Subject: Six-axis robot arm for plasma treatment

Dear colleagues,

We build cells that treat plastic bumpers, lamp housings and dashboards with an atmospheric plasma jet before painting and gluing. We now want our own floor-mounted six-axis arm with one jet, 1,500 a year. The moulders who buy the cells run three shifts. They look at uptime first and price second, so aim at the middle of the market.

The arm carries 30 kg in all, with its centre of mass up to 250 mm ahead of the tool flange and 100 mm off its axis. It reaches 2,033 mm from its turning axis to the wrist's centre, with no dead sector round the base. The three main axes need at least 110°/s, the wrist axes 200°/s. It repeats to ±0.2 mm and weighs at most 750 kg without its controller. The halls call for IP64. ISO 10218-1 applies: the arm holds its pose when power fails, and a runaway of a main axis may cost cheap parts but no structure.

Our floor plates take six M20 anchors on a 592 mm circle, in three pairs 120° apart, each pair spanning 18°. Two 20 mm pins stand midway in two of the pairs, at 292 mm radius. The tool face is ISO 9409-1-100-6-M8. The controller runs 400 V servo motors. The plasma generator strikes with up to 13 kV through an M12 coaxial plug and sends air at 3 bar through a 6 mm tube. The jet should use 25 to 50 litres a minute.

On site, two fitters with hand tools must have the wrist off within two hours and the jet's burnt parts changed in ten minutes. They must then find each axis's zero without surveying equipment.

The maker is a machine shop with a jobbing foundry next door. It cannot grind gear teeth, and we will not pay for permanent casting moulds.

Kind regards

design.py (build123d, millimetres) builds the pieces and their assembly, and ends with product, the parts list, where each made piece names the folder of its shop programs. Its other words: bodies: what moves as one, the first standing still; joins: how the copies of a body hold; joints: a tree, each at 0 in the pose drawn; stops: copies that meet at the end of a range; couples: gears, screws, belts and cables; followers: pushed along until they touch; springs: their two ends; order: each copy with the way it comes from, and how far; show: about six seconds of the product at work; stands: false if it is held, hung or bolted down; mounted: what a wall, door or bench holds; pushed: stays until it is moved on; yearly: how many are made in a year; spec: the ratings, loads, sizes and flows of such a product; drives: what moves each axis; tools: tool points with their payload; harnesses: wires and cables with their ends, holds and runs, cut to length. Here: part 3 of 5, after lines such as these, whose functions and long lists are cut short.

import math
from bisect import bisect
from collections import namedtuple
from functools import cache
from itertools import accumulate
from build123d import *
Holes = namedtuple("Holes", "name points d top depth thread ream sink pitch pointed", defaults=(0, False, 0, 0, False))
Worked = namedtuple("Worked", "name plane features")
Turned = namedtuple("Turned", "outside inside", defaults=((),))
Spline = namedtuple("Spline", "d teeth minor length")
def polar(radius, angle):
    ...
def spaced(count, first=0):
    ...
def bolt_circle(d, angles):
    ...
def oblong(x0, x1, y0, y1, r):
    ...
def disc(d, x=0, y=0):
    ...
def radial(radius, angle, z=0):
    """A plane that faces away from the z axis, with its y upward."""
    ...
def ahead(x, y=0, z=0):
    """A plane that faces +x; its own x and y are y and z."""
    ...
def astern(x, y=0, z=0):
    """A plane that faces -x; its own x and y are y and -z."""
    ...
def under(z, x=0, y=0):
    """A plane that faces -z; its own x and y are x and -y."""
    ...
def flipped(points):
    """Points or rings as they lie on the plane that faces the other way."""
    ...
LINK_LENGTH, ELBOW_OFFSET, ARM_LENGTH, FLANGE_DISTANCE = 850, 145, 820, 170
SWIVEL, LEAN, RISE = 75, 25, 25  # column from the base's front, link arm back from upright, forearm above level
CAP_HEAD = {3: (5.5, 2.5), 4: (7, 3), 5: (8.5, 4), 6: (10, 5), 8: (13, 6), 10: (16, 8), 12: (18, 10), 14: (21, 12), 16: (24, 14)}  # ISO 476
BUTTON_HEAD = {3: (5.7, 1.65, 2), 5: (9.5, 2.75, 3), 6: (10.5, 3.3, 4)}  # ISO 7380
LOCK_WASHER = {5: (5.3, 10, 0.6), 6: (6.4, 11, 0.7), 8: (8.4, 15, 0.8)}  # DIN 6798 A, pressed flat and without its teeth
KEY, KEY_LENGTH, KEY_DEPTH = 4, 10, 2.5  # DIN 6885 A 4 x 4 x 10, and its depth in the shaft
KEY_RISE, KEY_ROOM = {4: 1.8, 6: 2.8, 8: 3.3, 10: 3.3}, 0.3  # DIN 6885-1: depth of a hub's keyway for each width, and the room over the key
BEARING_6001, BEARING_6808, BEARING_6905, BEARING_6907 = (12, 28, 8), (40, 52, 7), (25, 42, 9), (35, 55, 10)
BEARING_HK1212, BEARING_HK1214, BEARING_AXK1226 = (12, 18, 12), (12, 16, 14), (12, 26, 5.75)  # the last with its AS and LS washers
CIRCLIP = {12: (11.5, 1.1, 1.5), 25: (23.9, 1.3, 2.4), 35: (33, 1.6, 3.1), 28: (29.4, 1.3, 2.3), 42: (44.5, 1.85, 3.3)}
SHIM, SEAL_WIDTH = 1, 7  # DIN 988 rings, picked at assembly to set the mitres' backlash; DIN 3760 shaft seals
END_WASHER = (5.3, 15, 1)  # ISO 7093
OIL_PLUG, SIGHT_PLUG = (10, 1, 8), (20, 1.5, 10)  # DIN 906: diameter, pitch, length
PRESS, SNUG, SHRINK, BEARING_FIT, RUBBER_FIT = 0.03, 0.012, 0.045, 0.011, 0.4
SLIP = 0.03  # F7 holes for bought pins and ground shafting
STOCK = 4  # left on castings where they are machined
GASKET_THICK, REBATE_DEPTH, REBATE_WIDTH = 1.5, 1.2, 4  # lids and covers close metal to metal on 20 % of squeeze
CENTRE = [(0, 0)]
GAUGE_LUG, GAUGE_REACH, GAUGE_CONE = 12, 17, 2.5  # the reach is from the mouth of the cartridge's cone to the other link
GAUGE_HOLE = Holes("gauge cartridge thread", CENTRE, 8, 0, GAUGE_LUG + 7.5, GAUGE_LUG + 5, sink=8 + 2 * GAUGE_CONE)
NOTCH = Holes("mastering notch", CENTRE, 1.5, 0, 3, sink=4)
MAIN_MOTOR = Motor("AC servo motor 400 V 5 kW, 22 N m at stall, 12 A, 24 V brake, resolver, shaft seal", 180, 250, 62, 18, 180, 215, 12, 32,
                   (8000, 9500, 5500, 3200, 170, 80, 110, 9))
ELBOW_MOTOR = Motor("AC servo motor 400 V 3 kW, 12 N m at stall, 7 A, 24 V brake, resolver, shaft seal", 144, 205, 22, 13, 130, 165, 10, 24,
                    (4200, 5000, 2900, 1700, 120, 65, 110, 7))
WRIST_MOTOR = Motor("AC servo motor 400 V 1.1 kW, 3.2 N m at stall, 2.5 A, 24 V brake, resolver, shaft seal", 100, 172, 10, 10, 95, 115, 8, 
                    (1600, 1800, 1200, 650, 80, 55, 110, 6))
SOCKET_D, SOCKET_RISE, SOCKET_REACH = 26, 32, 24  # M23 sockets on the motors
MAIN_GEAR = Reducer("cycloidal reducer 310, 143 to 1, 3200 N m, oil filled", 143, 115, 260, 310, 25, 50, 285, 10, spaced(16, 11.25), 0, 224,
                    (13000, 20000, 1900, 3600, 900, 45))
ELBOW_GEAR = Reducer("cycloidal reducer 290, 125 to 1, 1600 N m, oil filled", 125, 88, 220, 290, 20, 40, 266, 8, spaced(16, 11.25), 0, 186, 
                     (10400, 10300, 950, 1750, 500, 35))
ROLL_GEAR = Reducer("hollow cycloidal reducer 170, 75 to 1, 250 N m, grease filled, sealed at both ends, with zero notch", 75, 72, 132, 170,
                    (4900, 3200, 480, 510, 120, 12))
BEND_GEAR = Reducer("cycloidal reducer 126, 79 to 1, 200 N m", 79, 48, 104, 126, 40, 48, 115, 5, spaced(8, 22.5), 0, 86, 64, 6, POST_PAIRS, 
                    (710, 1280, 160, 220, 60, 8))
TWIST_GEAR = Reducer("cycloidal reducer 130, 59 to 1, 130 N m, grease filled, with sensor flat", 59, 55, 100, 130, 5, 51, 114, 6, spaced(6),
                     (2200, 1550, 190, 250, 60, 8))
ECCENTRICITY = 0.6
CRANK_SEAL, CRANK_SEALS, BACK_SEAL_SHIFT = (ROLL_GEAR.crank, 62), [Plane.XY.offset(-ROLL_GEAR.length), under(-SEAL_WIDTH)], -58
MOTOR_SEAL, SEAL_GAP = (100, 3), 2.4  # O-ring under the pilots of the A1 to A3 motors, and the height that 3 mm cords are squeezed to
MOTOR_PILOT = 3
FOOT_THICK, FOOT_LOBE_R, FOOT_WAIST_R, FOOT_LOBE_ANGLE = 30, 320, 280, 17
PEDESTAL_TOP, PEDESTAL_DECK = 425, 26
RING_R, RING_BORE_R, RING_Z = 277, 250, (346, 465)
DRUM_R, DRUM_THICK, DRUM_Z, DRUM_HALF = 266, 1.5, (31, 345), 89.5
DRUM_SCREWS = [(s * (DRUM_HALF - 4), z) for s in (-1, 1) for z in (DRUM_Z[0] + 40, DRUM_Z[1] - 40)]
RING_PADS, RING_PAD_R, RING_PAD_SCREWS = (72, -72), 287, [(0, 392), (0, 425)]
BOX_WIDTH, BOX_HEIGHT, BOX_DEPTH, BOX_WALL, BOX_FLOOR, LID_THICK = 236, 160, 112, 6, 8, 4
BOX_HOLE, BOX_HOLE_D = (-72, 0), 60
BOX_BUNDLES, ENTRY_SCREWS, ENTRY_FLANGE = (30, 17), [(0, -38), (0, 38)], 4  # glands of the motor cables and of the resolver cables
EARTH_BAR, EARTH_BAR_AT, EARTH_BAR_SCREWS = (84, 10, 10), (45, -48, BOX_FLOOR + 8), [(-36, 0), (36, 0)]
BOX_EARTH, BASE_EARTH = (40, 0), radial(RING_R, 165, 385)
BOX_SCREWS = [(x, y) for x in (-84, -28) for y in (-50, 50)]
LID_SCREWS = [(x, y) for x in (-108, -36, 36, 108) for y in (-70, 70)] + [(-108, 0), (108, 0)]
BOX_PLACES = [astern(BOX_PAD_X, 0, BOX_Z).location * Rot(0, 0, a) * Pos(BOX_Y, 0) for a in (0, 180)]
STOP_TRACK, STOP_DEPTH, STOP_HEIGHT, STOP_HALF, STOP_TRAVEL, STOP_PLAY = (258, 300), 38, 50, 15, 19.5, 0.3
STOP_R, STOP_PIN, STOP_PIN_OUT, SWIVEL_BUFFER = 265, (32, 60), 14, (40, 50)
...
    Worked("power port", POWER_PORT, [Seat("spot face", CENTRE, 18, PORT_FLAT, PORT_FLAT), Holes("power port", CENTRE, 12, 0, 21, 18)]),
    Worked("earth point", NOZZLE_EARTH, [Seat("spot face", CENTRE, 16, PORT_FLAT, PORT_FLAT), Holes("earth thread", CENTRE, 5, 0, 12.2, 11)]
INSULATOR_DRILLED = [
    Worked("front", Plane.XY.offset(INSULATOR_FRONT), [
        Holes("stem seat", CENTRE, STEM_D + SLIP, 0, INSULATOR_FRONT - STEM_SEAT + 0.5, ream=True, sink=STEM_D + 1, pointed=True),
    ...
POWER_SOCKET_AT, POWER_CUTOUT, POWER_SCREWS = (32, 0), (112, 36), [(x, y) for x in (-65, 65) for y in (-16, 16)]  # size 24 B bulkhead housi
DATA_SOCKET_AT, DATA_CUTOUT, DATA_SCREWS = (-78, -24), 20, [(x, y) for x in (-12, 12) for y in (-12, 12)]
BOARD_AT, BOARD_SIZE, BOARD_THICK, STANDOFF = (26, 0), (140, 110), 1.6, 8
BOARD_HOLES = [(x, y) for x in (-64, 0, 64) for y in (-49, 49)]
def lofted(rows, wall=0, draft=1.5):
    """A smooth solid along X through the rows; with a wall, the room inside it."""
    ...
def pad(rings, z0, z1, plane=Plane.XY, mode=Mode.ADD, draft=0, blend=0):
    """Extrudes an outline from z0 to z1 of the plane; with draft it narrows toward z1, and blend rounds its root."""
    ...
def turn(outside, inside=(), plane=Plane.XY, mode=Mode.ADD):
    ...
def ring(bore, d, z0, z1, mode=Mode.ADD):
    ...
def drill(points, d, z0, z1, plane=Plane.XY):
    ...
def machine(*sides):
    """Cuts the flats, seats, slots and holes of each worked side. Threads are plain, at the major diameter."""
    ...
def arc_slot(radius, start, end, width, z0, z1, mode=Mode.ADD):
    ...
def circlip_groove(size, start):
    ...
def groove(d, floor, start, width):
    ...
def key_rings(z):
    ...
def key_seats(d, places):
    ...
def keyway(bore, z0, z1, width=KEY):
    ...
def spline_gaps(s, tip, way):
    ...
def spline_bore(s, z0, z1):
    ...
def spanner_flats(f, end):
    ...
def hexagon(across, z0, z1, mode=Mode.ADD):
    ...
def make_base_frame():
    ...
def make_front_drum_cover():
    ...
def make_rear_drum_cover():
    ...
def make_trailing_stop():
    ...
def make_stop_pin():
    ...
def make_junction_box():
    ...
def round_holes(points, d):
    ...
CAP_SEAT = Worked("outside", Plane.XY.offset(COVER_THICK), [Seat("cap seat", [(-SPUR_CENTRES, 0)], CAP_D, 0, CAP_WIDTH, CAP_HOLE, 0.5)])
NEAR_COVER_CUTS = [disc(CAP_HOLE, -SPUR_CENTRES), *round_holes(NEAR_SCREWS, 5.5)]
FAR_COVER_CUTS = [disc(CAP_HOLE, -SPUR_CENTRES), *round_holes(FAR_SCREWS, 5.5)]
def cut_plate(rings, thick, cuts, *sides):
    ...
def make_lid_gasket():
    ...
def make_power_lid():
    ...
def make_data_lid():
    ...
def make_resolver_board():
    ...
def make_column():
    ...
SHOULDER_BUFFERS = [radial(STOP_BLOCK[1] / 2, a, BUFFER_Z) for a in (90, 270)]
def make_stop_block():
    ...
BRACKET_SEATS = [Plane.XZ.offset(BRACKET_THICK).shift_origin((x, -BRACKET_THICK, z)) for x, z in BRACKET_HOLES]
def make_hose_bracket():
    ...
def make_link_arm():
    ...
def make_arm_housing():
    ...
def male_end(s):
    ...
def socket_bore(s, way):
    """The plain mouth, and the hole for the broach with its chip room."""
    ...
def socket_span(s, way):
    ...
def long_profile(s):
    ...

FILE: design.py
def long_shaft(s, *sides):
    with BuildPart() as shaft:
        turn(*long_profile(s))
        key_seats(s.d, s.keys)
        for start in s.circlips:
            groove(*circlip_groove(s.d, start))
        if s.male:
            spline_gaps(*male_end(s))
        for way in s.sockets:
            machine(socket_bore(s, way))
            spline_bore(s.spline, *socket_span(s, way))
        machine(*sides)
    return shaft.part


def make_a4_tube():
    return long_shaft(ROLL_TUBE)


def make_a5_drive_tube():
    return long_shaft(BEND_DRIVE)


def make_a6_drive_tube():
    return long_shaft(TWIST_DRIVE)


ROD_SEATS = Worked("front end", Plane.XY.offset(BEND_TUBE.front), [
    Holes("seat of front bearing and seal", CENTRE, BEARING_HK1212[1], 0, ROD_SEAL_DEPTH + 0.5, ream=True, sink=BEARING_HK1212[1] + 1, pointed=True),
    Holes("relief", CENTRE, BEARING_HK1214[1] + 0.5, 0, ROD_REAR_BEARING - BEARING_HK1214[2] - 1, pointed=True),
    Holes("seat of rear bearing", CENTRE, BEARING_HK1214[1], 0, ROD_REAR_BEARING + 0.5, ream=True, pointed=True)])


def make_a5_tube():
    return long_shaft(BEND_TUBE, ROD_SEATS)


def make_coupling():
    with BuildPart() as coupling:
        turn(*COUPLING)
        spline_gaps(*COUPLING_END)
        machine(*COUPLING_DRILLED)
        keyway(*COUPLING_KEYWAY)
    return coupling.part


def make_a6_rod():
    return long_shaft(TWIST_ROD)


def lozenge(r, screws, lug):
    """The outline of a flange with two screws."""
    return [ring for screw in screws for ring in ((*screw, lug), (0, 0, r))]


RETAINER_RINGS, RETAINER_CUTS = lozenge(33, RETAINER_SCREWS, 7), [disc(RETAINER_BORE), *round_holes(RETAINER_SCREWS, 5.5)]


def make_bearing_retainer():
    return cut_plate(RETAINER_RINGS, RETAINER_THICK, RETAINER_CUTS)


GROOVE_ANGLES = spaced(PULLEY_TEETH, 180 / PULLEY_TEETH)


def groove_side(inset=0):
    """One side of a belt groove along +x: the middle of its root, both ends of its flank, and the end of its tip radius."""
    root, along, across = Vector(PULLEY_D / 2 - GROOVE_DEPTH + GROOVE_ROOT, 0), Vector(polar(1, GROOVE_FLARE)), Vector(polar(1, GROOVE_FLARE + 90))
    start = root + across * (GROOVE_ROOT + GROOVE_TIP)
    tip = start + along * (math.sqrt((PULLEY_D / 2 - GROOVE_TIP) ** 2 - start.dot(across) ** 2) - start.dot(along))
    points = root - Vector(GROOVE_ROOT - inset, 0), root + across * (GROOVE_ROOT - inset), tip - across * (GROOVE_TIP + inset), tip.normalized() * (PULLEY_D / 2 + inset)
    return [(p.X, p.Y) for p in points]


def belt_grooves(z0):
    floor, *left = groove_side()
    right = flipped(left)[::-1]
    sides = [edge for a, b, c in (left, right) for edge in (Edge.make_line(a, b), Edge.make_tangent_arc(b, Vector(b) - Vector(a), c), Edge.make_line(c, (PULLEY_D / 2 + 2, 0)))]
    gap = Face(Wire([Edge.make_three_point_arc(right[0], floor, left[0]), *sides]))
    extrude([Pos(0, 0, z0) * Rot(0, 0, a) * gap for a in GROOVE_ANGLES], PULLEY_FACE, dir=(0, 0, 1), mode=Mode.SUBTRACT)


def shaft_pulley(profile, bore, *circlips):
    with BuildPart() as pulley:
        turn(*profile)
        for circlip in circlips:
            groove(*circlip_groove(*circlip))
        belt_grooves(0)
        keyway(bore, 0, profile.outside[-1][1])
    return pulley.part


def make_a4_pulley():
    return shaft_pulley(ROLL_PULLEY, ROLL_TUBE.d, PULLEY_CIRCLIP)


def make_a5_pulley():
    return shaft_pulley(BEND_PULLEY, BEND_DRIVE.d)


# ================================================================ wrist
@cache
def fork_casting():
    with BuildPart() as fork:
        add(lofted(FORK_ROWS))
        pad(NEAR_RINGS, 30, NEAR_FACE + STOCK)
        pad(FAR_RINGS, -30, -FAR_FACE - STOCK)
        pad(oblong(FORK_THROAT, 150, *FORK_GAP, 8), -100, 100, Plane.XZ, Mode.SUBTRACT)
        for a in (-BEND_OVERRUN, BEND_OVERRUN):  # the throat is scalloped for the ends of the swing
            pad(disc(TWIST_GEAR.rim + 3), SWING_FRONT - 3, FLANGE_DISTANCE, radial(0, a), Mode.SUBTRACT)
        pad(disc(FORK_BORE), FORK_ROWS[0][0], CROSS_X + 24, ahead(0), Mode.SUBTRACT)
        drill([(CROSS_X, 0)], FORK_SIDE_CORE, -FAR_FACE - STOCK, 0)
        for plane, depth in zip(FORK_GAUGES, (FORK_GAUGES[0].origin.X - FORK_ROWS[0][0], GAUGE_LUG)):  # gauge lugs
            pad([(-24, 0, 14), (0, 0, 11)], -depth, 0, plane)
    return fork.part


def make_wrist_fork():
    with BuildPart() as fork:
        add(fork_casting())
        machine(FORK_NEAR, FORK_FAR, FORK_END, *FORK_DRILLED)
    return fork.part


def make_a5_buffer():
    with BuildPart() as buffer:
        with BuildSketch(Plane.XZ):
            Polygon(*BEND_BUFFER, *((-x, z) for x, z in reversed(BEND_BUFFER)), align=None)
        extrude(amount=BEND_BUFFER_LENGTH, both=True)
        (half, _), (_, high) = BEND_BUFFER[0], BEND_BUFFER[-1]
        pad(oblong(-half - 2, half + 2, -BEND_BUFFER_LENGTH / 2, BEND_BUFFER_LENGTH / 2, 8), 0, high, mode=Mode.INTERSECT, draft=3)
        for p in BEND_BUFFER_SCREWS:
            turn([(5.5, 0), (5.5, BEND_BUFFER_WEB - END_WASHER[2]), (END_WASHER[1] + 0.5, BEND_BUFFER_WEB - END_WASHER[2]), (END_WASHER[1] + 1.5, high)], plane=Plane((*p, 0)), mode=Mode.SUBTRACT)
    return buffer.part


def make_long_cover():
    return cut_plate(NEAR_RINGS, COVER_THICK, NEAR_COVER_CUTS, CAP_SEAT)


def make_short_cover():
    return cut_plate(FAR_RINGS, COVER_THICK, FAR_COVER_CUTS, CAP_SEAT)


@cache
def swing_casting():
    nose = TWIST_GEAR.rim / 2
    with BuildPart() as swing:
        with BuildSketch():
            with BuildLine():
                CenterArc((0, 0), SWING_R, 90, 90)
                Polyline((0, SWING_R), (35, SWING_R), (68, nose), (SWING_FRONT + STOCK, nose), (SWING_FRONT + STOCK, 0), (-SWING_R, 0))
            make_face()
        revolve(axis=Axis.X)
        split(bisect_by=under(SWING_SIDE + STOCK))
        for plane, profile in SWING_CORES:
            turn(profile, plane=plane, mode=Mode.SUBTRACT)
    return swing.part


def make_swing_body():
    with BuildPart() as swing:
        add(swing_casting())
        machine(SWING_NOSE, SWING_NEAR, SWING_FAR, *SWING_DRILLED)
    return swing.part


def turned_piece(profile, *sides):
    with BuildPart() as piece:
        turn(*profile)
        machine(*sides)
    return piece.part


def sleeve_holes(d):
    return Worked("flange", Plane.XY.offset(SLEEVE_END), [Holes("screw holes", sleeve_screws(d), 4.5, 0, SLEEVE_END - NEAR_FLOOR + 0.5, sink=9)])


def make_bearing_sleeve():
    return turned_piece(sleeve_profile(SLEEVE_D), sleeve_holes(SLEEVE_D))


WIDE_SLEEVE_DRILLED = [sleeve_holes(WIDE_SLEEVE_D), Worked("flange", Plane.XY.offset(SLEEVE_END), [Holes("oil ways", SLEEVE_OIL_WAYS, 10, 0, SLEEVE_END - SLEEVE_NOSE + 1)])]


def make_wide_sleeve():
    return turned_piece(sleeve_profile(WIDE_SLEEVE_D), *WIDE_SLEEVE_DRILLED)


def make_quill():
    return turned_piece(QUILL)


MITRE_END, GEAR_END = (Worked("end", plane, [Holes("end screw thread", CENTRE, 5, 0, 14, 11)]) for plane in (under(SMALL_MITRE[2] + END_GAP), Plane.XY.offset(SPUR_END - END_GAP)))


def keyed_shaft(profile, keys, *ends):
    with BuildPart() as shaft:
        turn(*profile)
        key_seats(12, keys)
        machine(*ends)
    return shaft.part


def make_cross_shaft():
    return keyed_shaft(CROSS_SHAFT, CROSS_KEYS, MITRE_END, GEAR_END)


def make_a5_input_shaft():
    return keyed_shaft(BEND_SHAFT, BEND_KEYS, GEAR_END)


def make_a6_input_shaft():
    with BuildPart() as shaft:
        add(keyed_shaft(TWIST_SHAFT, TWIST_KEYS, MITRE_END))
        spline_gaps(*TWIST_END)
    return shaft.part


def tooth_gaps():
    """Cuts the involute gaps of a side gear, 20 degree pressure angle; a tooth points along +x."""
    pitch_r, pressure = MODULE * SPUR_TEETH / 2, math.radians(20)
    base_r, root_r = pitch_r * math.cos(pressure), pitch_r - 1.25 * MODULE

    def half_gap(r):
        roll = math.acos(min(base_r / r, 1))
        return math.degrees((math.pi * MODULE / 2 + BACKLASH) / (2 * pitch_r) + math.tan(roll) - roll - math.tan(pressure) + pressure)

    right, left = ([polar(r, s * half_gap(r)) for r in (root_r, base_r, pitch_r, pitch_r + 1.1 * MODULE)] for s in (-1, 1))
    gap = Face(Wire([Edge.make_line(*right[:2]), Edge.make_three_point_arc(*right[1:]), Edge.make_line(right[3], left[3]),
                     Edge.make_three_point_arc(*left[:0:-1]), Edge.make_line(left[1], left[0]), Edge.make_line(left[0], right[0])]))
    extrude([Rot(0, 0, a) * gap for a in spaced(SPUR_TEETH, 180 / SPUR_TEETH)], SPUR_FACE, dir=(0, 0, 1), mode=Mode.SUBTRACT)


def make_spur_gear():
    with BuildPart() as gear:
        turn(*SPUR_BLANK)
        tooth_gaps()
        keyway(12, -1, SPUR_FACE)
    return gear.part


def make_idler_gear():
    with BuildPart() as gear:
        turn(*IDLER_BLANK)
        groove(*circlip_groove(*IDLER_CIRCLIP))
        tooth_gaps()
    return gear.part


def grooved_piece(profile, sizes):
    with BuildPart() as piece:
        turn(*profile)
        groove(*sizes)
    return piece.part


def make_idler_pin():
    return grooved_piece(IDLER_PIN, circlip_groove(*PIN_CIRCLIP))


def make_tool_flange():
    return turned_piece(TOOL_FLANGE, FLANGE_FACE, FLANGE_NOTCH)


RELIEF = 3.15  # width of the thread reliefs


def threaded_piece(profile, d, pitch, relief_top, *sides, flats=None):
    with BuildPart() as piece:
        turn(*profile)
        groove(d, d - 1.6 * pitch, relief_top - RELIEF, RELIEF)
        machine(*sides)
        if flats:
            spanner_flats(flats, profile.outside[-1][1])
    return piece.part


def make_gauge_cartridge():
    return threaded_piece(GAUGE, *GAUGE_THREAD[:2], GAUGE_THREAD[3])


def make_feeler():
    return grooved_piece(FEELER, FEELER_GROOVE)


def make_feeler_spring():
    return make_ring(FEELER_SPRING["outer"] - 2 * FEELER_SPRING["wire"], FEELER_SPRING["outer"], FEELER_SPRING["fitted_length"])


GAUGE_BAR_DRILLED = Worked("outside", Plane.XY, [GAUGE_HOLE, Holes("screw holes", GAUGE_BAR_SCREWS, 5.3, 0, GAUGE_LUG + 1, sink=11.2)])


def make_gauge_bar():
    start, end, width = GAUGE_BAR
    with BuildPart() as bar:
        with Locations((start, 0)):
            Box(end - start, width, GAUGE_LUG, align=(Align.MIN, Align.CENTER, Align.MAX))
        machine(GAUGE_BAR_DRILLED)
    return bar.part


# ================================================================ plasma nozzle
def make_nozzle_holder():
    return turned_piece(HOLDER, *HOLDER_DRILLED)


def make_nozzle_casing():
    return threaded_piece(CASING, *CASING_THREAD[:2], CASING_THREAD[3], flats=CASING_FLATS)


def make_nozzle_tip():
    return threaded_piece(TIP, *TIP_THREAD[:2], TIP_THREAD[3], flats=TIP_FLATS)

def make_electrode():
    with BuildPart() as electrode:
        turn(*ELECTRODE)
        machine(*ELECTRODE_DRILLED)
        spanner_flats(ELECTRODE_FLATS, ELECTRODE.outside[-1][1])
    return electrode.part


def make_electrode_stem():
    return threaded_piece(STEM, *STEM_THREAD[:2], STEM_THREAD[2] + RELIEF, STEM_DRILLED)


def make_insulator():
    return turned_piece(INSULATOR, *INSULATOR_DRILLED)


# ================================================================ bought: cycloidal reducer; the carrier's face is z = 0, the unit lies below it
def gear_layout(g):
    """Depth of the gear set, bearing section, and the two ends of the room for the discs."""
    depth = g.length - (14 if g.motor else 0)
    return depth, round(g.carrier / 18), -round(0.42 * depth), -round(0.72 * depth)


def oil_ports(g):
    """Filler and level plug beside the motor; the main reducer also has a drain in front of its rim, its lowest place on A1 and A2.
    The A4 reducer takes fresh grease at one side of its rim and lets the old out at the other."""
    if g is ROLL_GEAR:
        return [radial(g.rim / 2, a, sum(gear_layout(g)[2:]) / 2) for a in (90, 270)]
    ports = [under(-g.length, 0, s * (g.body / 2 - 20)) for s in (1, -1)]
    return ports + [radial(g.body / 2, 270, 5.5 - g.rim_front)] * (g is MAIN_GEAR)


def make_reducer_case(g):
    depth, race, top, bottom = gear_layout(g)
    front, bore, pins = -min(8, g.rim_front), g.carrier + 2 * race, g.carrier + race
    with BuildPart() as case:
        ring(0, g.body - 0.04, -g.length, front)
        ring(0, g.rim, -g.rim_back, -g.rim_front)
        turn([(bore, -depth - 1), (bore, bottom), (pins, bottom), (pins, top), (bore, top), (bore, 0)], mode=Mode.SUBTRACT)
        drill(bolt_circle(g.circle, g.angles), g.screw * 1.1, -g.rim_back, 0)
        if g.sunk:
            drill(bolt_circle(g.circle, g.angles), CAP_HEAD[g.screw][0] + 1, -g.rim_front - g.sunk, 0)
        if g.motor:
            turn([(g.motor.pilot, -g.length), (g.motor.pilot, 4 - g.length), (g.crank, 4 - g.length), (g.crank, -depth)], mode=Mode.SUBTRACT)
            drill(bolt_circle(g.motor.circle, spaced(4, 45)), g.motor.screw, -g.length, -depth)
            ring(MOTOR_SEAL[0], MOTOR_SEAL[0] + 8, -g.length, MOTOR_PILOT + SEAL_GAP - g.length, Mode.SUBTRACT)
            for port in oil_ports(g):
                drill(CENTRE, OIL_PLUG[0], -14, 0, port)
        if g is ROLL_GEAR:
            machine(Worked("A4 notch", Plane((0, -ROLL_GAUGE_R, -g.rim_front)), [NOTCH]))
            for port in oil_ports(g):
                drill(CENTRE, OIL_PLUG[0], (pins - g.rim) / 2 - 1, 0, port)
        if g is TWIST_GEAR:
            split(bisect_by=GAUGE_FLAT, keep=Keep.BOTTOM)
            drill([p[::-1] for p in GAUGE_BAR_SCREWS], 5, -12, 0, GAUGE_FLAT)
    return case.part


def post_width(g):
    return round(g.carrier / 8)


def post_circle(g):
    return g.out_circle if g.through else round(0.7 * g.carrier)


def make_reducer_carrier(g):
    depth, race, top, bottom = gear_layout(g)
    with BuildPart() as carrier:
        turn([(g.carrier - race, top), (g.carrier - race, top + race), (g.carrier, top + race), (g.carrier, -0.5), (g.carrier - 1, 0)])
        turn([(g.carrier, -depth), (g.carrier, bottom - race), (g.carrier - race, bottom - race), (g.carrier - race, bottom)])
        for a in spaced(4, 45):
            arc_slot(post_circle(g) / 2, a - 15, a + 15, post_width(g), bottom, top)
        ring(0, g.crank + 0.1, -depth, -6, Mode.SUBTRACT)
        bolts = bolt_circle(g.out_circle, g.out_angles)
        if g.through:
            ring(0, SPIGOT[0], -SPIGOT[1] - 1, 0, Mode.SUBTRACT)
            ring(0, g.bore + 2, -depth, 0, Mode.SUBTRACT)
            drill(bolts, g.out_screw * 1.1, -depth, 0)
            drill(bolts, CAP_HEAD[g.out_screw][0] + 1, -depth, g.out_screw - depth)
        else:
            drill(bolts, g.out_screw, -2.2 * g.out_screw, 0)
        if g is ROLL_GEAR:
            for seat in CRANK_SEALS:
                drill(CENTRE, CRANK_SEAL[1], 0, SEAL_WIDTH, seat)
    return carrier.part


def disc_places(g):
    """The two discs stand half a turn apart on the crank."""
    _, _, top, bottom = gear_layout(g)
    return [Pos(ECCENTRICITY, 0, bottom + 0.1), Pos(-ECCENTRICITY, 0, (top + bottom) / 2 + 0.5)]


def make_reducer_crank(g):
    depth, _, top, bottom = gear_layout(g)
    with BuildPart() as crank:
        ring(0, g.crank, -depth, -6.1)
        for place in disc_places(g):
            pad(disc(g.crank + 6), 0, (top - bottom) / 2 - 0.6, Plane(place))
        if isinstance(g.key, Spline):  # a wide mouth gathers the shaft, and a plain bore centres it before the teeth meet
            pilot = g.bore + 0.05
            turn([(pilot + 6, -depth), (pilot, 3 - depth), (pilot, g.key.length - depth), (g.key.minor - 1, g.key.length + 2 - depth)], mode=Mode.SUBTRACT)
            ring(0, g.key.minor, -depth, 0, Mode.SUBTRACT)
            spline_bore(g.key, g.key.length - depth, 0)
        else:
            ring(0, g.bore, -depth, 0, Mode.SUBTRACT)
            keyway(g.bore, -depth, 0, g.key)
    return crank.part


def make_reducer_disc(g):
    _, race, top, bottom = gear_layout(g)
    thick = (top - bottom) / 2 - 0.6
    with BuildPart() as wheel:
        ring(g.crank + 6.1, g.carrier + race - 2 * ECCENTRICITY - 0.4, 0, thick)  # lobes and pins
        for a in spaced(4, 45):
            arc_slot(post_circle(g) / 2, a - 15, a + 15, post_width(g) + 3, 0, thick, Mode.SUBTRACT)
    return wheel.part


def main_bearing_places(g):
    _, race, top, bottom = gear_layout(g)
    return [Pos(0, 0, top), Pos(0, 0, bottom - race + 0.05)]


def make_reducer_bearing(g):
    race = gear_layout(g)[1]
    return make_ring(g.carrier - race + 0.1, g.carrier + 2 * race, race - 0.05)


def make_reducer_seal(g):
    front = -min(8, g.rim_front)
    with BuildPart() as seal:
        ring(g.carrier - 2, g.carrier + 2 * gear_layout(g)[1], front - 6, front - 1)
    return seal.part


# ================================================================ bought: servo motor; the flange's face is z = 0, the shaft points up
def motor_layout(m):
    """Bore of the housing, and the ends of winding, brake and resolver."""
    return m.side - 16 if m.side > 120 else m.side - 14, (-0.6 * m.length, -0.16 * m.length), (-0.84 * m.length, -0.66 * m.length), (-m.length, -0.94 * m.length)


def socket_mouth(angled):
    """Its z is the way the plug comes out."""
    return ahead(SOCKET_REACH, 0, SOCKET_RISE) if angled else Plane.XY.offset(SOCKET_REACH)


def motor_bearing_places(m):
    return [Pos(0, 0, -m.flange - 4), Pos(0, 0, -0.92 * m.length)]


def make_motor_housing(m):
    half, bore = m.side / 2, motor_layout(m)[0]
    screws = bolt_circle(m.circle, spaced(4, 45))
    notch = screws[0][0] - CAP_HEAD[m.screw][0] / 2 - 1
    with BuildPart() as housing:
        pad(oblong(-half, half, -half, half, 8), -m.length, 0)
        chamfer(housing.edges().group_by(Axis.Z)[0], 4)
        for a in spaced(4):  # corner flutes that lead the driver to the screws
            pad(oblong(notch, m.side, notch, m.side, 7), -m.length, -m.flange, Plane(Rot(0, 0, a)), Mode.SUBTRACT)
        turn([(0.7 * m.side, -m.length - m.cap), (0.76 * m.side, 4 - m.length - m.cap), (0.8 * m.side, -m.length)])
        ring(0, 0.66 * m.side, 3 - m.length - m.cap, -m.length - 2, Mode.SUBTRACT)
        for z in (-m.flange - 8, -0.63 * m.length, -0.86 * m.length):  # seams between end shield, stator, brake and cap
            with BuildSketch(Plane.XY.offset(z)):
                Rectangle(m.side, m.side)
                RectangleRounded(m.side - 2, m.side - 2, 7, mode=Mode.SUBTRACT)
            extrude(amount=1.5, mode=Mode.SUBTRACT)
        ring(0, m.pilot - 0.04, 0, MOTOR_PILOT)
        ring(0, bore, -0.86 * m.length, -m.flange - 4, Mode.SUBTRACT)
        ring(0, m.shaft + 30, -m.length - 2, -0.92 * m.length, Mode.SUBTRACT)
        ring(0, m.shaft + 20, -m.length, -4, Mode.SUBTRACT)
        ring(0, m.shaft + 13, -4, MOTOR_PILOT, Mode.SUBTRACT)
        drill(screws, m.screw + 1, -m.flange, 0)
    return housing.part


def make_motor_socket(angled):
    with BuildPart() as socket:
        mouth = socket_mouth(angled)
        pad(oblong(-15, 15, -15, 15, 3), 0, 4)
        if angled:
            turn([(SOCKET_D + 2, 0), (SOCKET_D + 2, SOCKET_RISE + 14), (SOCKET_D - 6, SOCKET_RISE + 17)])
        pad(disc(SOCKET_D), -SOCKET_REACH, 0, mouth)
        turn([(SOCKET_D - 4, z) for z in (-12, 0)], [(SOCKET_D - 9, z) for z in (-12, 0)], mouth, Mode.SUBTRACT)
    return socket.part


def socket_places(m, swivel):
    """The power socket, then the resolver socket."""
    return [Plane((0, m.side / 2, -z), (1, 0, 0), (0, 1, 0)).location * Rot(0, 0, swivel) for z in m.sockets]


def make_motor_stator(m):
    bore, winding, *_ = motor_layout(m)
    with BuildPart() as stator:
        ring(m.side / 2 + 2, bore, *winding)
    return stator.part


def make_motor_brake(m):
    bore, _, (back, front), _ = motor_layout(m)
    with BuildPart() as brake:
        ring(m.shaft + 6, bore, back, front)
        ring(0, 0.7 * bore + 2, front - 10.2, front - 4.8, Mode.SUBTRACT)
    return brake.part


def make_motor_resolver(m):
    with BuildPart() as resolver:
        ring(m.shaft + 9, m.shaft + 30, *motor_layout(m)[3])
    return resolver.part


def make_motor_bearing(m):
    return make_ring(m.shaft + 0.06, m.shaft + 20, 9)


def make_lip_seal(shaft, d, width=SEAL_WIDTH):
    """Its sprung lip faces +z."""
    wall = min(1, (d - shaft) / 12)
    return turned_piece(Turned([(d + RUBBER_FIT / 2, 0), (d + RUBBER_FIT / 2, width), (d - 3 * wall, width), (d - 3 * wall, 2), (shaft + 5 * wall, 2), (shaft + 4 * wall, width - 1)],
                               [(shaft + 2 * wall, 0), (shaft - 0.6 * wall, width - 2), (shaft + wall, width - 1)]))


def make_motor_seal(m):
    return make_lip_seal(m.shaft, m.shaft + 13)


def make_motor_rotor(m):
    bore, winding, brake, resolver = motor_layout(m)
    with BuildPart() as rotor:
        turn([(m.shaft, -m.length), (m.shaft, m.shaft_length - 1), (m.shaft - 2, m.shaft_length)])
        ring(0, m.shaft + 4, -0.92 * m.length + 9.1, -m.flange - 4.1)
        ring(0, m.side / 2, *winding)  # magnets
        ring(0, 0.7 * bore, brake[1] - 10, brake[1] - 5)  # brake disc
        ring(0, m.shaft + 8, *resolver)
        pad([(0, z, m.key / 2) for z in (16 + m.key / 2, m.shaft_length - 3 - m.key / 2)], -3, KEY_RISE[m.key] - KEY_ROOM, radial(m.shaft / 2, 0))
    return rotor.part


# ================================================================ bought: drive parts
def make_mitre_gear(size, bore, turned_by=0):
    """A mitre gear with its apex at the origin; turned_by is the teeth's offset from the keyway, in pitches."""
    # Its ground zerol teeth are drawn straight
    teeth, width, front, back, hub = size
    r, slant = MODULE * teeth / 2, math.sqrt(0.5)
    toe, virtual = 1 - width * slant / r, r / slant

    def half_tooth(h):
        roll, pressure = math.acos(min(virtual * math.cos(math.radians(20)) / (virtual + h), 1)), math.radians(20)
        return (virtual + h) * ((math.pi * MODULE / 4 - BACKLASH) / virtual + math.tan(pressure) - pressure - math.tan(roll) + roll)

    heights = [-1.6 * MODULE, -0.6 * MODULE, 0, 0.5 * MODULE, 0.95 * MODULE]
    heel = [Vector(r + h * slant, s * half_tooth(h), r - h * slant) for s in (1, -1) for h in heights[::s]]
    tooth = Solid.make_loft([Wire.make_polygon([p * f for p in heel]) for f in (toe, 1)], True)
    root_d, root_z = 2 * (r - 1.25 * MODULE * slant), r + 1.25 * MODULE * slant
    with BuildPart() as gear:
        turn([(root_d * (toe - 0.02), root_z * (toe - 0.02)), (root_d * 1.02, root_z * 1.02), (root_d * 1.02, root_z + 2), (hub, root_z + 2), (hub, back - 1), (bore + 4.5, back - 1), (bore + 4.5, back)])
        add([Rot(0, 0, a) * tooth for a in spaced(teeth, 360 * turned_by / teeth)])
        ring(0, bore - SNUG, 0, back, Mode.SUBTRACT)
        ring(0, hub - 6, 0, front, Mode.SUBTRACT)
        keyway(bore, 0, back)
    return gear.part


HUB_SCREW_SEAT = Plane((*HUB_SCREW_AT, HUB_JAW / 2), (1, 0, 0), (0, 1, 0))


def make_motor_pulley(axis):
    teeth_z = BELT_X[axis] - PULLEY_FACE / 2 - MOTOR_X[axis] - MOTOR_PULLEY_Z
    bore, screw = WRIST_MOTOR.shaft + SLIP, HUB_SCREW[0]
    with BuildPart() as pulley:
        ring(0, PULLEY_D, teeth_z, teeth_z + PULLEY_FACE)
        belt_grooves(teeth_z)
        ring(0, PULLEY_FLANGE, teeth_z - PULLEY_RIM, teeth_z)
        ring(0, MOTOR_PULLEY_HUB, 0, teeth_z)
        turn([(bore + 2 * LEAD_IN, 0), (bore, LEAD_IN), (bore, 80)], mode=Mode.SUBTRACT)
        keyway(WRIST_MOTOR.shaft, 0, 80, WRIST_MOTOR.key)
        Box(MOTOR_PULLEY_HUB, HUB_SLIT, HUB_JAW + HUB_SLIT, align=(Align.MAX, Align.CENTER, Align.MIN), mode=Mode.SUBTRACT)
        with Locations((0, 0, HUB_JAW)):  # the cross slit frees one jaw from the toothed body
            Box(PULLEY_FLANGE, MOTOR_PULLEY_HUB, HUB_SLIT, align=(Align.CENTER, Align.MIN, Align.MIN), mode=Mode.SUBTRACT)
        drill(CENTRE, screw, -MOTOR_PULLEY_HUB, 0, HUB_SCREW_SEAT)
        drill(CENTRE, screw + 0.5, -HUB_SCREW_AT[1], 0, HUB_SCREW_SEAT)
        drill(CENTRE, CAP_HEAD[screw][0] + 1, 0, MOTOR_PULLEY_HUB, HUB_SCREW_SEAT)
    return pulley.part


def make_timing_belt():
    r = PULLEY_TEETH * BELT_PITCH / (2 * math.pi)

    def along(s, h):
        half, s = divmod(s, BELT_CENTRES + math.pi * r)
        turned = max(s - BELT_CENTRES, 0) / r
        x, y = min(s, BELT_CENTRES) + (r + h) * math.sin(turned), (r + h) * math.cos(turned)
        return (BELT_CENTRES - x, -y, -BELT_WIDTH / 2) if half else (x, y, -BELT_WIDTH / 2)

    with BuildPart() as belt:
        pad([(0, 0, r + 1.2), (BELT_CENTRES, 0, r + 1.2)], -BELT_WIDTH / 2, BELT_WIDTH / 2)
        teeth = [along((k + 0.5) * BELT_PITCH + u, h) for k in range(BELT_TEETH) for u, h in ((-1.5, -0.57), (-0.8, -2.5), (0.8, -2.5), (1.5, -0.57))]
        extrude(Face(Wire.make_polygon(teeth)), BELT_WIDTH, dir=(0, 0, 1), mode=Mode.SUBTRACT)
    return belt.part


def make_ring(bore, d, width):
    with BuildPart() as piece:
        ring(bore, d, 0, width)
    return piece.part


def make_thrust_bearing(bore, d, width):
    with BuildPart() as bearing:  # washers, cage and needles as one ring
        ring(bore + 0.04, d, 0, width)
        groove(d, d - 1, 1, 2)
    return bearing.part


def make_needle_bearing(bore, d, width):
    return make_ring(bore + 0.04, d + PRESS, width)  # cup, needles and seals as one ring


@cache
def make_circlip(size):
    floor, width, breadth = CIRCLIP[size]
    with BuildPart() as circlip:  # without its lugs
        ring(*sorted((floor, floor + math.copysign(2 * breadth, size - floor))), 0.05, width - 0.05)
        Box(size, size / 6, 4, align=(Align.MAX, Align.CENTER, Align.CENTER), mode=Mode.SUBTRACT)
    return circlip.part


def make_feeler_clip():
    bore, d, thick = FEELER_CLIP
    with BuildPart() as clip:
        ring(bore, d, 0, thick)
        Box(d, 0.85 * bore, 2, align=(Align.MAX, Align.CENTER, Align.CENTER), mode=Mode.SUBTRACT)
    return clip.part


def make_o_ring(bore, cord):
    with BuildPart() as seal:
        Torus((bore + cord) / 2, cord / 2)
    return seal.part


def ball_track(bore, d, width, play):
    """The groove in the inner ring; the ball set, drawn as a ridge of the outer ring, runs in it."""
    land, groove = bore + 0.32 * (d - bore) + play, bore + 0.2 * (d - bore) + play
    return [(land, 0.25 * width), (groove, 0.4 * width), (groove, 0.6 * width), (land, 0.75 * width)]


def make_inner_ring(bore, d, width):
    track = ball_track(bore, d, width, 0)
    return turned_piece(Turned([(track[0][0], 0), *track, (track[0][0], width)], [(bore - BEARING_FIT, z) for z in (0, width)]))


def make_outer_ring(bore, d, width):
    land, track = d - 0.32 * (d - bore), ball_track(bore, d, width, 0.06)
    return turned_piece(Turned([(d + BEARING_FIT, z) for z in (0, width)], [(land, 0), (land, 0.3), (track[0][0], 0.3), *track, (track[0][0], width - 0.3), (land, width - 0.3), (land, width)]))


def make_key():
    with BuildPart() as key:
        pad(key_rings(0), -KEY_DEPTH, KEY - KEY_DEPTH)
    return key.part


# ================================================================ bought: fasteners, buffers, clips and sockets
@cache
def make_cap_screw(d, length):
    head, across = CAP_HEAD[d]
    with BuildPart() as screw:
        turn([(0.85 * d, -length), (d, 0.075 * d - length), (d, 0), (head, 0), (head, 0.9 * d), (head - 0.2 * d, d)])
        hexagon(across, 0.45 * d, d, Mode.SUBTRACT)
    return screw.part


@cache
def make_button_screw(d, length):
    head, high, across = BUTTON_HEAD[d]
    with BuildPart() as screw:
        turn([(0.8 * d, -length), (d, 0.1 * d - length), (d, 0), (head, 0), (head, 0.15 * high), (0.9 * head, 0.4 * high), (0.7 * head, 0.75 * high), (0.46 * head, high)])
        hexagon(across, 0.35 * high, high, Mode.SUBTRACT)
    return screw.part


def make_countersunk_screw(d, length):
    with BuildPart() as screw:
        turn([(0.8 * d, -length), (d, 0.1 * d - length), (d, -0.62 * d), (2.24 * d, 0)])
        hexagon((d + 1) / 2, -0.45 * d, 0, Mode.SUBTRACT)
    return screw.part


def make_set_screw(d, length):
    with BuildPart() as screw:
        turn([(0.76 * d, -length), (d, 0.12 * d - length), (d, 0)])
        hexagon(d / 2, -0.6 * d, 0, Mode.SUBTRACT)
    return screw.part


def make_dowel(d, length):
    return turned_piece(Turned([(0.8 * d, 0), (d, 0.1 * d), (d, length - 0.1 * d), (0.8 * d, length)]))


def make_plug(d, pitch, length):
    with BuildPart() as plug:  # its taper thread is drawn parallel
        turn([(d - 1.2 * pitch, -length), (d, 0.6 * pitch - length), (d, -0.6 * pitch), (d - 1.2 * pitch, 0)])
        hexagon(d / 2, -length / 2, 0, Mode.SUBTRACT)
    return plug.part


def make_a1_buffer():
    d, half = SWIVEL_BUFFER[0], SWIVEL_BUFFER[1] / 2
    return turned_piece(Turned([(d - 10, -half), (d, 5 - half), (d, half - 5), (d - 10, half)]))


def make_buffer(d, high, stud):
    return turned_piece(Turned([(stud, -1.5 * stud), (stud, 0), (d, 0), (d, high - 3), (d - 6, high)]))


def clip_eye(d):
    """The middle of a P-clip's eye; the hose runs along y."""
    return d / 2 + CLIP_TAB, 0, d / 2 + CLIP_THICK


def make_p_clip(d):
    x, _, z = clip_eye(d)
    with BuildPart() as clip:
        pad(disc(d + 2 * CLIP_THICK - 0.2, x, z), -CLIP_BAND / 2, CLIP_BAND / 2, Plane.XZ)
        pad(oblong(-8, x, -CLIP_BAND / 2, CLIP_BAND / 2, 3), 0, CLIP_THICK - 0.5)
        drill([(x, z)], d, -CLIP_BAND, CLIP_BAND, Plane.XZ)
        drill(CENTRE, 6.6, 0, CLIP_THICK)
    return clip.part


def make_hose_clamp():
    with BuildPart() as clamp:
        pad([(-26, 4, 4), (26, 4, 4), (0, CLAMP_DROP, 29)], -12, 12, Plane.YZ)
        drill([(0, CLAMP_DROP)], HOSE_D, -12, 12, Plane.YZ)
        drill([(0, s * CLAMP_PITCH / 2) for s in (1, -1)], 6, 0, 14)
    return clamp.part


def make_hose_gland():
    with BuildPart() as gland:  # its two halves and their ribs, which lock in the conduit's grooves
        pad(lozenge(26, GLAND_SCREWS, 7), 0, GLAND_FLANGE)
        turn([(HOSE_D + 8, 0), (HOSE_D + 8, 12), (HOSE_D + 4, 14)])
        drill(CENTRE, HOSE_D, 0, 14)
        drill(GLAND_SCREWS, 5.5, 0, GLAND_FLANGE)
    return gland.part


def make_screen_gland(bundle):
    with BuildPart() as gland:  # its halves, seal and six spring fingers, which bear all round each cable's bared screen
        pad(lozenge(BOX_HOLE_D / 2 + 3, ENTRY_SCREWS, 6), 0, ENTRY_FLANGE)
        ring(0, BOX_HOLE_D - 0.2, -BOX_FLOOR, 0)
        turn([(bundle + 12, -BOX_FLOOR), (bundle, 0), (bundle, ENTRY_FLANGE)], mode=Mode.SUBTRACT)
        drill(ENTRY_SCREWS, 5.5, 0, ENTRY_FLANGE)
    return gland.part


def make_earth_bar():
    length, width, high = EARTH_BAR
    with BuildPart() as bar:  # without its terminal screws
        Box(length, width, high, align=(Align.CENTER, Align.CENTER, Align.MIN))
        drill([(8 * k, 0) for k in range(-3, 4)], 4.5, 2, high)
        drill(EARTH_BAR_SCREWS, 4.5, 0, high)
    return bar.part


def make_power_socket():
    length, width = POWER_CUTOUT
    with BuildPart() as socket:
        pad(oblong(-70, 70, -22, 22, 4), 0, 4)
        pad(oblong(-60, 60, -21, 21, 5), 4, 29)
        pad(oblong(-56, 56, -17, 17, 3), 18, 29, mode=Mode.SUBTRACT)
        pad(oblong(1 - length / 2, length / 2 - 1, 1 - width / 2, width / 2 - 1, 3), -8, 0)
        drill(POWER_SCREWS, 4.5, 0, 4)
    return socket.part


def make_data_socket():
    with BuildPart() as socket:
        pad(oblong(-16, 16, -16, 16, 3), 0, 3)
        turn([(DATA_CUTOUT - 0.5, -8), (DATA_CUTOUT - 0.5, 1), (23, 1), (23, 22)], [(0, 10), (19, 10), (19, 22)])
        drill(DATA_SCREWS, 3.4, 0, 3)
    return socket.part


def make_standoff():
    with BuildPart() as standoff:
        hexagon(5.5, 0, STANDOFF)
        ring(0, 3, -LID_THICK, 0)
        drill(CENTRE, 3, 2, STANDOFF)
    return standoff.part


def make_air_fitting():
    with BuildPart() as fitting:
        turn([(6, -5), (6, 0), (11, 0), (11, 20)])
        hexagon(12, 0, 8)
        turn([(3, -5), (3, 5), (6, 5), (6, 20)], mode=Mode.SUBTRACT)
    return fitting.part


def make_high_voltage_socket():
    """Its shell earths the holder, its PTFE nose fills the way through the insulator, and its sprung centre pin bears on the electrode's stem."""
    tip = STEM_CONTACT[0] / 2 - HOLDER_D / 2 + PORT_FLAT - POWER_SEAL[2]
    return turned_piece(Turned([(3, tip), (3, tip + 4), (9, tip + 4), (9, -14), (12, -14), (12, 0), (17, 0), (17, 5), (14, 5), (14, 20)], [(0, 6), (10, 6), (10, 20)]))


# ================================================================ places in the product
BASE = Rot(0, 0, -SWIVEL)
LINK = SHOULDER.location * Rot(0, 0, 90 + LEAN)
ARM = LINK * Pos(LINK_LENGTH, 0) * Rot(0, 0, RISE - LEAN - 90)
WRIST = ARM * Pos(ARM_LENGTH, ELBOW_OFFSET)
SHAFT_LINE = ARM * ahead(0, ELBOW_OFFSET).location
OVER = Rot(180, 0, 0)
GEAR = {"A1": MAIN_GEAR, "A2": MAIN_GEAR, "A3": ELBOW_GEAR, "A4": ROLL_GEAR, "A5": BEND_GEAR, "A6": TWIST_GEAR}
CASE = {"A1": under(PEDESTAL_TOP).location * Rot(0, 0, 90), "A2": SHOULDER.offset(SHOULDER_OUT).location, "A3": ARM * Pos(0, 0, ELBOW_OUT),
        "A4": WRIST * ahead(FORK_ROOT).location * Rot(0, 0, 90), "A5": WRIST * Pos(0, 0, -BEND_OUT), "A6": WRIST * ahead(TWIST_OUT).location}
CARRIER = {**CASE, "A1": BASE * under(PEDESTAL_TOP).location, "A2": LINK * Pos(0, 0, SHOULDER_OUT), "A4": WRIST * ahead(FORK_ROOT).location}
MAIN, HAND = ("A1", "A2"), ("A4", "A5", "A6")
MOTOR = {"A1": MAIN_MOTOR, "A2": MAIN_MOTOR, "A3": ELBOW_MOTOR, **dict.fromkeys(HAND, WRIST_MOTOR)}
ROTOR = {**{a: CARRIER[a] * Pos(0, 0, -GEAR[a].length) for a in (*MAIN, "A3")},
         **{a: ARM * ahead(MOTOR_X[a], *MOTOR_AT[a]).location for a in HAND}}
HOUSING = {"A1": ROTOR["A1"] * Rot(0, 0, 90 - SWIVEL), "A2": ROTOR["A2"] * Rot(0, 0, -LEAN), "A3": ROTOR["A3"],
           "A4": ROTOR["A4"] * Rot(0, 0, 180), "A5": ROTOR["A5"] * Rot(0, 0, 180), "A6": ROTOR["A6"] * Rot(0, 0, -90)}
SOCKETS = {a: [HOUSING[a] * p for p in socket_places(MOTOR[a], 180 * (a in (*MAIN, "A4")))] for a in MOTOR}
MOTOR_PLATE = ARM * astern(ARM_REAR).location
NEAR_CROSS, FAR_APEX, NOSE = WRIST * Pos(CROSS_X, 0), WRIST * under(0, CROSS_X).location, WRIST * ahead(0).location
FAR_CROSS, FAR_PIVOT = FAR_APEX * Pos(0, 0, FAR_SHIFT), WRIST * under(-FAR_SHIFT).location
CARTRIDGES = [FAR_CROSS, NEAR_CROSS, WRIST, NOSE]
CARTRIDGE_BEARINGS = [c * Pos(0, 0, z) for c in CARTRIDGES for z in (SLEEVE_NOSE, SLEEVE_END - BEARING_6001[2])]
IDLERS = [side * Pos(-SPUR_CENTRES, 0) for side in (FAR_PIVOT, WRIST)]
TOOL = WRIST * ahead(FLANGE_DISTANCE).location
BOXES = [BASE * p for p in BOX_PLACES]
POWER_LID, DATA_LID = (b * Pos(0, 0, BOX_DEPTH) for b in BOXES)
BOARD = DATA_LID * Pos(*BOARD_AT, -STANDOFF) * Rot(0, 180, 0)
ENTRIES, EARTH_BAR_PLACE = [b * Pos(*BOX_HOLE, BOX_FLOOR) for b in BOXES], BOXES[0] * Pos(EARTH_BAR_AT)
DRUM_HALVES = [BASE, BASE * Rot(0, 0, 180)]
SHOULDER_STOP = COLUMN_SHOULDER.plane.location * Rot(0, 0, BUFFER_ANGLE) * Pos(BUFFER_R, 0)
BRACKET = Pos(0, 0, PLATE_Z[1]) * Rot(0, 0, BRACKET_ANGLE)
GLANDS = [frame * seat.location for frame, seats in ((BRACKET, BRACKET_SEATS), (Location(), COLUMN_HOSE_SEATS), (ARM, ARM_HOSE_SEATS)) for seat in seats]
HOSE_CLIPS = [BASE * Rot(0, 0, LOOP_FIXED) * Pos(LOOP_R - CLIP_REACH, 0, FOOT_THICK),
              Rot(0, 0, LOOP_MOVING) * Pos(LOOP_R + CLIP_REACH, 0, PLATE_Z[0]) * Rot(0, 180, 0), Pos(*RIM_CLIP, PLATE_Z[1]) * Rot(0, 0, -90)]
LOOM_CLIP = ARM * Pos(ARM_CLIP) * OVER * Rot(0, 0, -90)
LINK_CLAMP = LINK * Pos(LINK_PADS[0], 0, LINK_CLAMP_Z) * OVER
GAUGES = [BASE * BASE_GAUGE.location, COLUMN_GAUGE.location, ARM * ARM_GAUGE.location, *(WRIST * p.location for p in (*FORK_GAUGES, TWIST_GAUGE))]

KEYS = [place * radial(d / 2, 0, z).location for place, d, keys in (
    *((c, 12, CROSS_KEYS) for c in CARTRIDGES[:3]), (NOSE, 12, TWIST_KEYS), (FAR_PIVOT, 12, BEND_KEYS),
    *((SHAFT_LINE, s.d, s.keys) for s in (ROLL_TUBE, BEND_DRIVE, BEND_TUBE, TWIST_ROD))) for z in keys]
SPUR_PLACES = [*CARTRIDGES[:3], FAR_PIVOT]
SHAFT_ENDS = [*(c * under(SMALL_MITRE[2]).location for c in CARTRIDGES), *(p * Pos(0, 0, SPUR_END) for p in SPUR_PLACES)]
RETAINER = ARM * astern(BULKHEAD[0], ELBOW_OFFSET).location
BEND_STOP = WRIST * BEND_BUFFER_SEAT.location
OIL_PLUGS = [*(CASE[a] * p.location for a in (*MAIN, "A3") for p in oil_ports(GEAR[a])), *(WRIST * p.location for p in FORK_PORTS + SWING_PORTS),
             *(CASE["A4"] * p.location for p in oil_ports(ROLL_GEAR))]
MOTOR_PULLEYS = {a: ROTOR[a] * Pos(0, 0, MOTOR_PULLEY_Z) for a in BELT_X}
SLIDES = [ARM * ahead(ARM_REAR - SLIDE_POCKET[a], *MOTOR_AT[a]).location * Rot(0, 0, SLIDE_ANGLE[a]) for a in BELT_X]
TENSION_SCREWS = [MOTOR_PLATE * tension_seat(a).location for a in BELT_X]
COUPLING_PLACE = ARM * astern(COUPLING_X, ELBOW_OFFSET).location
PULLEYS = {a: SHAFT_LINE * Pos(0, 0, x) for a, x in PULLEY_X.items()}
HUB_SCREWS = [p * HUB_SCREW_SEAT.location for p in MOTOR_PULLEYS.values()]
SET_SCREW_PLACE = COUPLING_PLACE * COUPLING_SCREW.offset(SET_SCREW[1]).location


def screwed(frame, points, z, down=True):
    """Places of screws whose heads bear at z of the frame."""
    return [frame * Pos(*p, z) * Rot(0 if down else 180, 0, 0) for p in points]


def case_screws(a):
    g = GEAR[a]
    return screwed(CASE[a], bolt_circle(g.circle, g.angles), -g.rim_back if a == "A5" else -g.rim_front - g.sunk, a != "A5")


def carrier_screws(a, grip=0):
    g = GEAR[a]
    return screwed(CARRIER[a], bolt_circle(g.out_circle, g.out_angles), g.out_screw - g.length if g.through else grip, not g.through)


def motor_screws(a):
    return screwed(HOUSING[a], bolt_circle(MOTOR[a].circle, spaced(4, 45)), -MOTOR[a].flange, False)


def circlips(shaft):
    return [SHAFT_LINE * Pos(0, 0, z) for z in shaft.circlips]


if __name__ == "__main__":
    def each(places, piece):
        return [place * piece for place in places]

    assembly = Compound(children=[
        BASE * make_base_frame(),  # Base frame-1
        DRUM_HALVES[0] * make_front_drum_cover(),  # Front drum cover-1
        DRUM_HALVES[1] * make_rear_drum_cover(),  # Rear drum cover-1
        *each([h * radial(DRUM_R + DRUM_THICK, a, z).location for h in DRUM_HALVES for a, z in DRUM_SCREWS], make_button_screw(6, 12)),  # Drum screw
        *each([p for a in RING_PADS for p in screwed(BASE * radial(RING_PAD_R, a).location, RING_PAD_SCREWS, 0)], make_cap_screw(10, 16)),  # Ring pad screw
        BASE * Rot(0, 0, 180) * Pos(0, 0, RING_Z[1] - STOP_DEPTH) * make_trailing_stop(),  # Trailing stop-1
        *each([BASE * Rot(0, 0, 180 + s * STOP_END) * Pos(sum(STOP_TRACK) / 2 - 0.5, 0, RING_Z[1] - STOP_DEPTH + SWIVEL_BUFFER[0] / 2) * Rot(90, 0, 0) for s in (-1, 1)], make_a1_buffer()),  # A1 buffer
        *each(BOXES, make_junction_box()),  # Junction box
        *each([p for b in BOXES for p in screwed(b, BOX_SCREWS, BOX_FLOOR)], make_cap_screw(6, 20)),  # Box screw
        ENTRIES[0] * make_screen_gland(BOX_BUNDLES[0]),  # Motor cable gland-1
        ENTRIES[1] * make_screen_gland(BOX_BUNDLES[1]),  # Resolver cable gland-1
        *each([p for entry in ENTRIES for p in screwed(entry, ENTRY_SCREWS, ENTRY_FLANGE)], make_cap_screw(5, 10)),  # Entry screw
        EARTH_BAR_PLACE * make_earth_bar(),  # Earth bar-1
        *each(screwed(EARTH_BAR_PLACE, EARTH_BAR_SCREWS, EARTH_BAR[2]), make_cap_screw(4, 16)),  # Earth bar screw
        *each([b * Pos(*BOX_EARTH, BOX_FLOOR) for b in BOXES], make_ring(*LOCK_WASHER[6])),  # Box earth washer
        BASE * BASE_EARTH.location * make_ring(*LOCK_WASHER[8]),  # Base earth washer-1
        *each([b * Pos(*BOX_EARTH, BOX_FLOOR + LOCK_WASHER[6][2]) for b in BOXES], make_cap_screw(6, 8)),  # Box earth screw
        BASE * BASE_EARTH.offset(LOCK_WASHER[8][2]).location * make_cap_screw(8, 16),  # Base earth screw-1
        *each([b * Pos(0, 0, BOX_DEPTH - REBATE_DEPTH) for b in BOXES], make_lid_gasket()),  # Lid gasket
        POWER_LID * make_power_lid(),  # Power lid-1
        DATA_LID * make_data_lid(),  # Data lid-1
        *each([p for lid in (POWER_LID, DATA_LID) for p in screwed(lid, LID_SCREWS, LID_THICK)], make_button_screw(5, 12)),  # Lid screw
        POWER_LID * Pos(*POWER_SOCKET_AT, LID_THICK) * make_power_socket(),  # Power socket-1
        *each(screwed(POWER_LID * Pos(POWER_SOCKET_AT), POWER_SCREWS, LID_THICK + 4), make_cap_screw(4, 8)),  # Power socket screw
        DATA_LID * Pos(*DATA_SOCKET_AT, LID_THICK) * make_data_socket(),  # Data socket-1
        *each(screwed(DATA_LID * Pos(DATA_SOCKET_AT), DATA_SCREWS, LID_THICK + 3), make_cap_screw(3, 6)),  # Data socket screw
        *each(screwed(BOARD, BOARD_HOLES, -STANDOFF), make_standoff()),  # Standoff
        BOARD * make_resolver_board(),  # Resolver board-1
        *each(screwed(BOARD, BOARD_HOLES, BOARD_THICK), make_cap_screw(3, 6)),  # Board screw

        Location() * make_column(),  # Column-1
        Pos(STOP_R, 0, PLATE_Z[0] - STOP_PIN_OUT) * make_stop_pin(),  # Stop pin-1
        SHOULDER_STOP * make_stop_block(),  # Stop block-1
        SHOULDER_STOP * Pos(0, 0, -STOP_DOWEL[1] / 2) * make_dowel(STOP_DOWEL[0] + SNUG, STOP_DOWEL[1]),  # Stop dowel-1
        *each(screwed(SHOULDER_STOP, STOP_BLOCK_SCREWS, STOP_BLOCK[2] - STOP_BLOCK_SUNK), make_cap_screw(12, 100)),  # Stop block screw
        *each([SHOULDER_STOP * p.location for p in SHOULDER_BUFFERS], make_buffer(*SHOULDER_BUFFER)),  # A2 buffer
        *each([ARM * p.location for p in ELBOW_BUFFERS], make_buffer(*ELBOW_BUFFER)),  # Buffer
        BRACKET * make_hose_bracket(),  # Hose bracket-1
        *each(screwed(BRACKET, BRACKET_SCREWS, BRACKET_THICK), make_button_screw(6, 16)),  # Bracket screw
        LINK * make_link_arm(),  # Link arm-1
        ARM * make_arm_housing(),  # Arm housing-1

        *each([CASE[a] for a in MAIN], make_reducer_case(MAIN_GEAR)),  # Main reducer case
        *each([CARRIER[a] for a in MAIN], make_reducer_carrier(MAIN_GEAR)),  # Main reducer carrier
        *each([CARRIER[a] for a in MAIN], make_reducer_crank(MAIN_GEAR)),  # Main reducer crank
        *each([CARRIER[a] * p for a in MAIN for p in disc_places(MAIN_GEAR)], make_reducer_disc(MAIN_GEAR)),  # Main reducer disc
        *each([CASE[a] * p for a in MAIN for p in main_bearing_places(MAIN_GEAR)], make_reducer_bearing(MAIN_GEAR)),  # Main reducer bearing
        *each([CASE[a] for a in MAIN], make_reducer_seal(MAIN_GEAR)),  # Main reducer seal
        *each([p for a in MAIN for p in case_screws(a)], make_cap_screw(10, 45)),  # Main case screw
        *each([p for a in MAIN for p in carrier_screws(a, PEDESTAL_DECK)], make_cap_screw(16, 55)),  # Main carrier screw
        CASE["A3"] * make_reducer_case(ELBOW_GEAR),  # A3 reducer case-1
        CARRIER["A3"] * make_reducer_carrier(ELBOW_GEAR),  # A3 reducer carrier-1
        CARRIER["A3"] * make_reducer_crank(ELBOW_GEAR),  # A3 reducer crank-1
        *each([CARRIER["A3"] * p for p in disc_places(ELBOW_GEAR)], make_reducer_disc(ELBOW_GEAR)),  # A3 reducer disc
        *each([CASE["A3"] * p for p in main_bearing_places(ELBOW_GEAR)], make_reducer_bearing(ELBOW_GEAR)),  # A3 reducer bearing
        CASE["A3"] * make_reducer_seal(ELBOW_GEAR),  # A3 reducer seal-1
        *each(case_screws("A3"), make_cap_screw(8, 35)),  # A3 case screw
        *each(carrier_screws("A3", LINK_MOUTHS[1][3] - ELBOW_OUT), make_cap_screw(12, 40)),  # A3 carrier screw
        CASE["A4"] * make_reducer_case(ROLL_GEAR),  # A4 reducer case-1
        CARRIER["A4"] * make_reducer_carrier(ROLL_GEAR),  # A4 reducer carrier-1
        CARRIER["A4"] * make_reducer_crank(ROLL_GEAR),  # A4 reducer crank-1
        *each([CARRIER["A4"] * p for p in disc_places(ROLL_GEAR)], make_reducer_disc(ROLL_GEAR)),  # A4 reducer disc
        *each([CASE["A4"] * p for p in main_bearing_places(ROLL_GEAR)], make_reducer_bearing(ROLL_GEAR)),  # A4 reducer bearing
        *each([CASE["A4"] * Pos(0, 0, z) for z in (0, BACK_SEAL_SHIFT)], make_reducer_seal(ROLL_GEAR)),  # A4 reducer seal
        *each([CARRIER["A4"] * seat.location for seat in CRANK_SEALS], make_lip_seal(*CRANK_SEAL)),  # A4 crank seal
        *each(case_screws("A4"), make_cap_screw(6, 30)),  # A4 case screw
        *each(carrier_screws("A4"), make_cap_screw(6, 80)),  # A4 carrier screw
        CASE["A5"] * make_reducer_case(BEND_GEAR),  # A5 reducer case-1
        CARRIER["A5"] * make_reducer_carrier(BEND_GEAR),  # A5 reducer carrier-1
        CARRIER["A5"] * make_reducer_crank(BEND_GEAR),  # A5 reducer crank-1
        *each([CARRIER["A5"] * p for p in disc_places(BEND_GEAR)], make_reducer_disc(BEND_GEAR)),  # A5 reducer disc
        *each([CASE["A5"] * p for p in main_bearing_places(BEND_GEAR)], make_reducer_bearing(BEND_GEAR)),  # A5 reducer bearing
        CASE["A5"] * make_reducer_seal(BEND_GEAR),  # A5 reducer seal-1
        *each(case_screws("A5"), make_cap_screw(5, 20)),  # A5 case screw
        *each(carrier_screws("A5"), make_cap_screw(6, 55)),  # A5 carrier screw
        CASE["A6"] * make_reducer_case(TWIST_GEAR),  # A6 reducer case-1
        CARRIER["A6"] * make_reducer_carrier(TWIST_GEAR),  # A6 reducer carrier-1
        CARRIER["A6"] * make_reducer_crank(TWIST_GEAR),  # A6 reducer crank-1
        *each([CARRIER["A6"] * p for p in disc_places(TWIST_GEAR)], make_reducer_disc(TWIST_GEAR)),  # A6 reducer disc
        *each([CASE["A6"] * p for p in main_bearing_places(TWIST_GEAR)], make_reducer_bearing(TWIST_GEAR)),  # A6 reducer bearing
        CASE["A6"] * make_reducer_seal(TWIST_GEAR),  # A6 reducer seal-1
        *each(case_screws("A6"), make_cap_screw(6, 30)),  # A6 case screw
        *each(carrier_screws("A6", 14), make_cap_screw(6, 25)),  # A6 carrier screw
        *each(OIL_PLUGS, make_plug(*OIL_PLUG)),  # Oil plug
        *each([ROTOR[a] * Pos(0, 0, MOTOR_PILOT + SEAL_GAP / 2) for a in (*MAIN, "A3")], make_o_ring(*MOTOR_SEAL)),  # Flange O-ring

        *each([HOUSING[a] for a in MAIN], make_motor_housing(MAIN_MOTOR)),  # Main motor housing
        *each([HOUSING[a] for a in MAIN], make_motor_stator(MAIN_MOTOR)),  # Main motor stator
        *each([ROTOR[a] for a in MAIN], make_motor_rotor(MAIN_MOTOR)),  # Main motor rotor
        *each([HOUSING[a] for a in MAIN], make_motor_brake(MAIN_MOTOR)),  # Main motor brake
        *each([HOUSING[a] for a in MAIN], make_motor_resolver(MAIN_MOTOR)),  # Main motor resolver
        *each([HOUSING[a] * p for a in MAIN for p in motor_bearing_places(MAIN_MOTOR)], make_motor_bearing(MAIN_MOTOR)),  # Main motor bearing
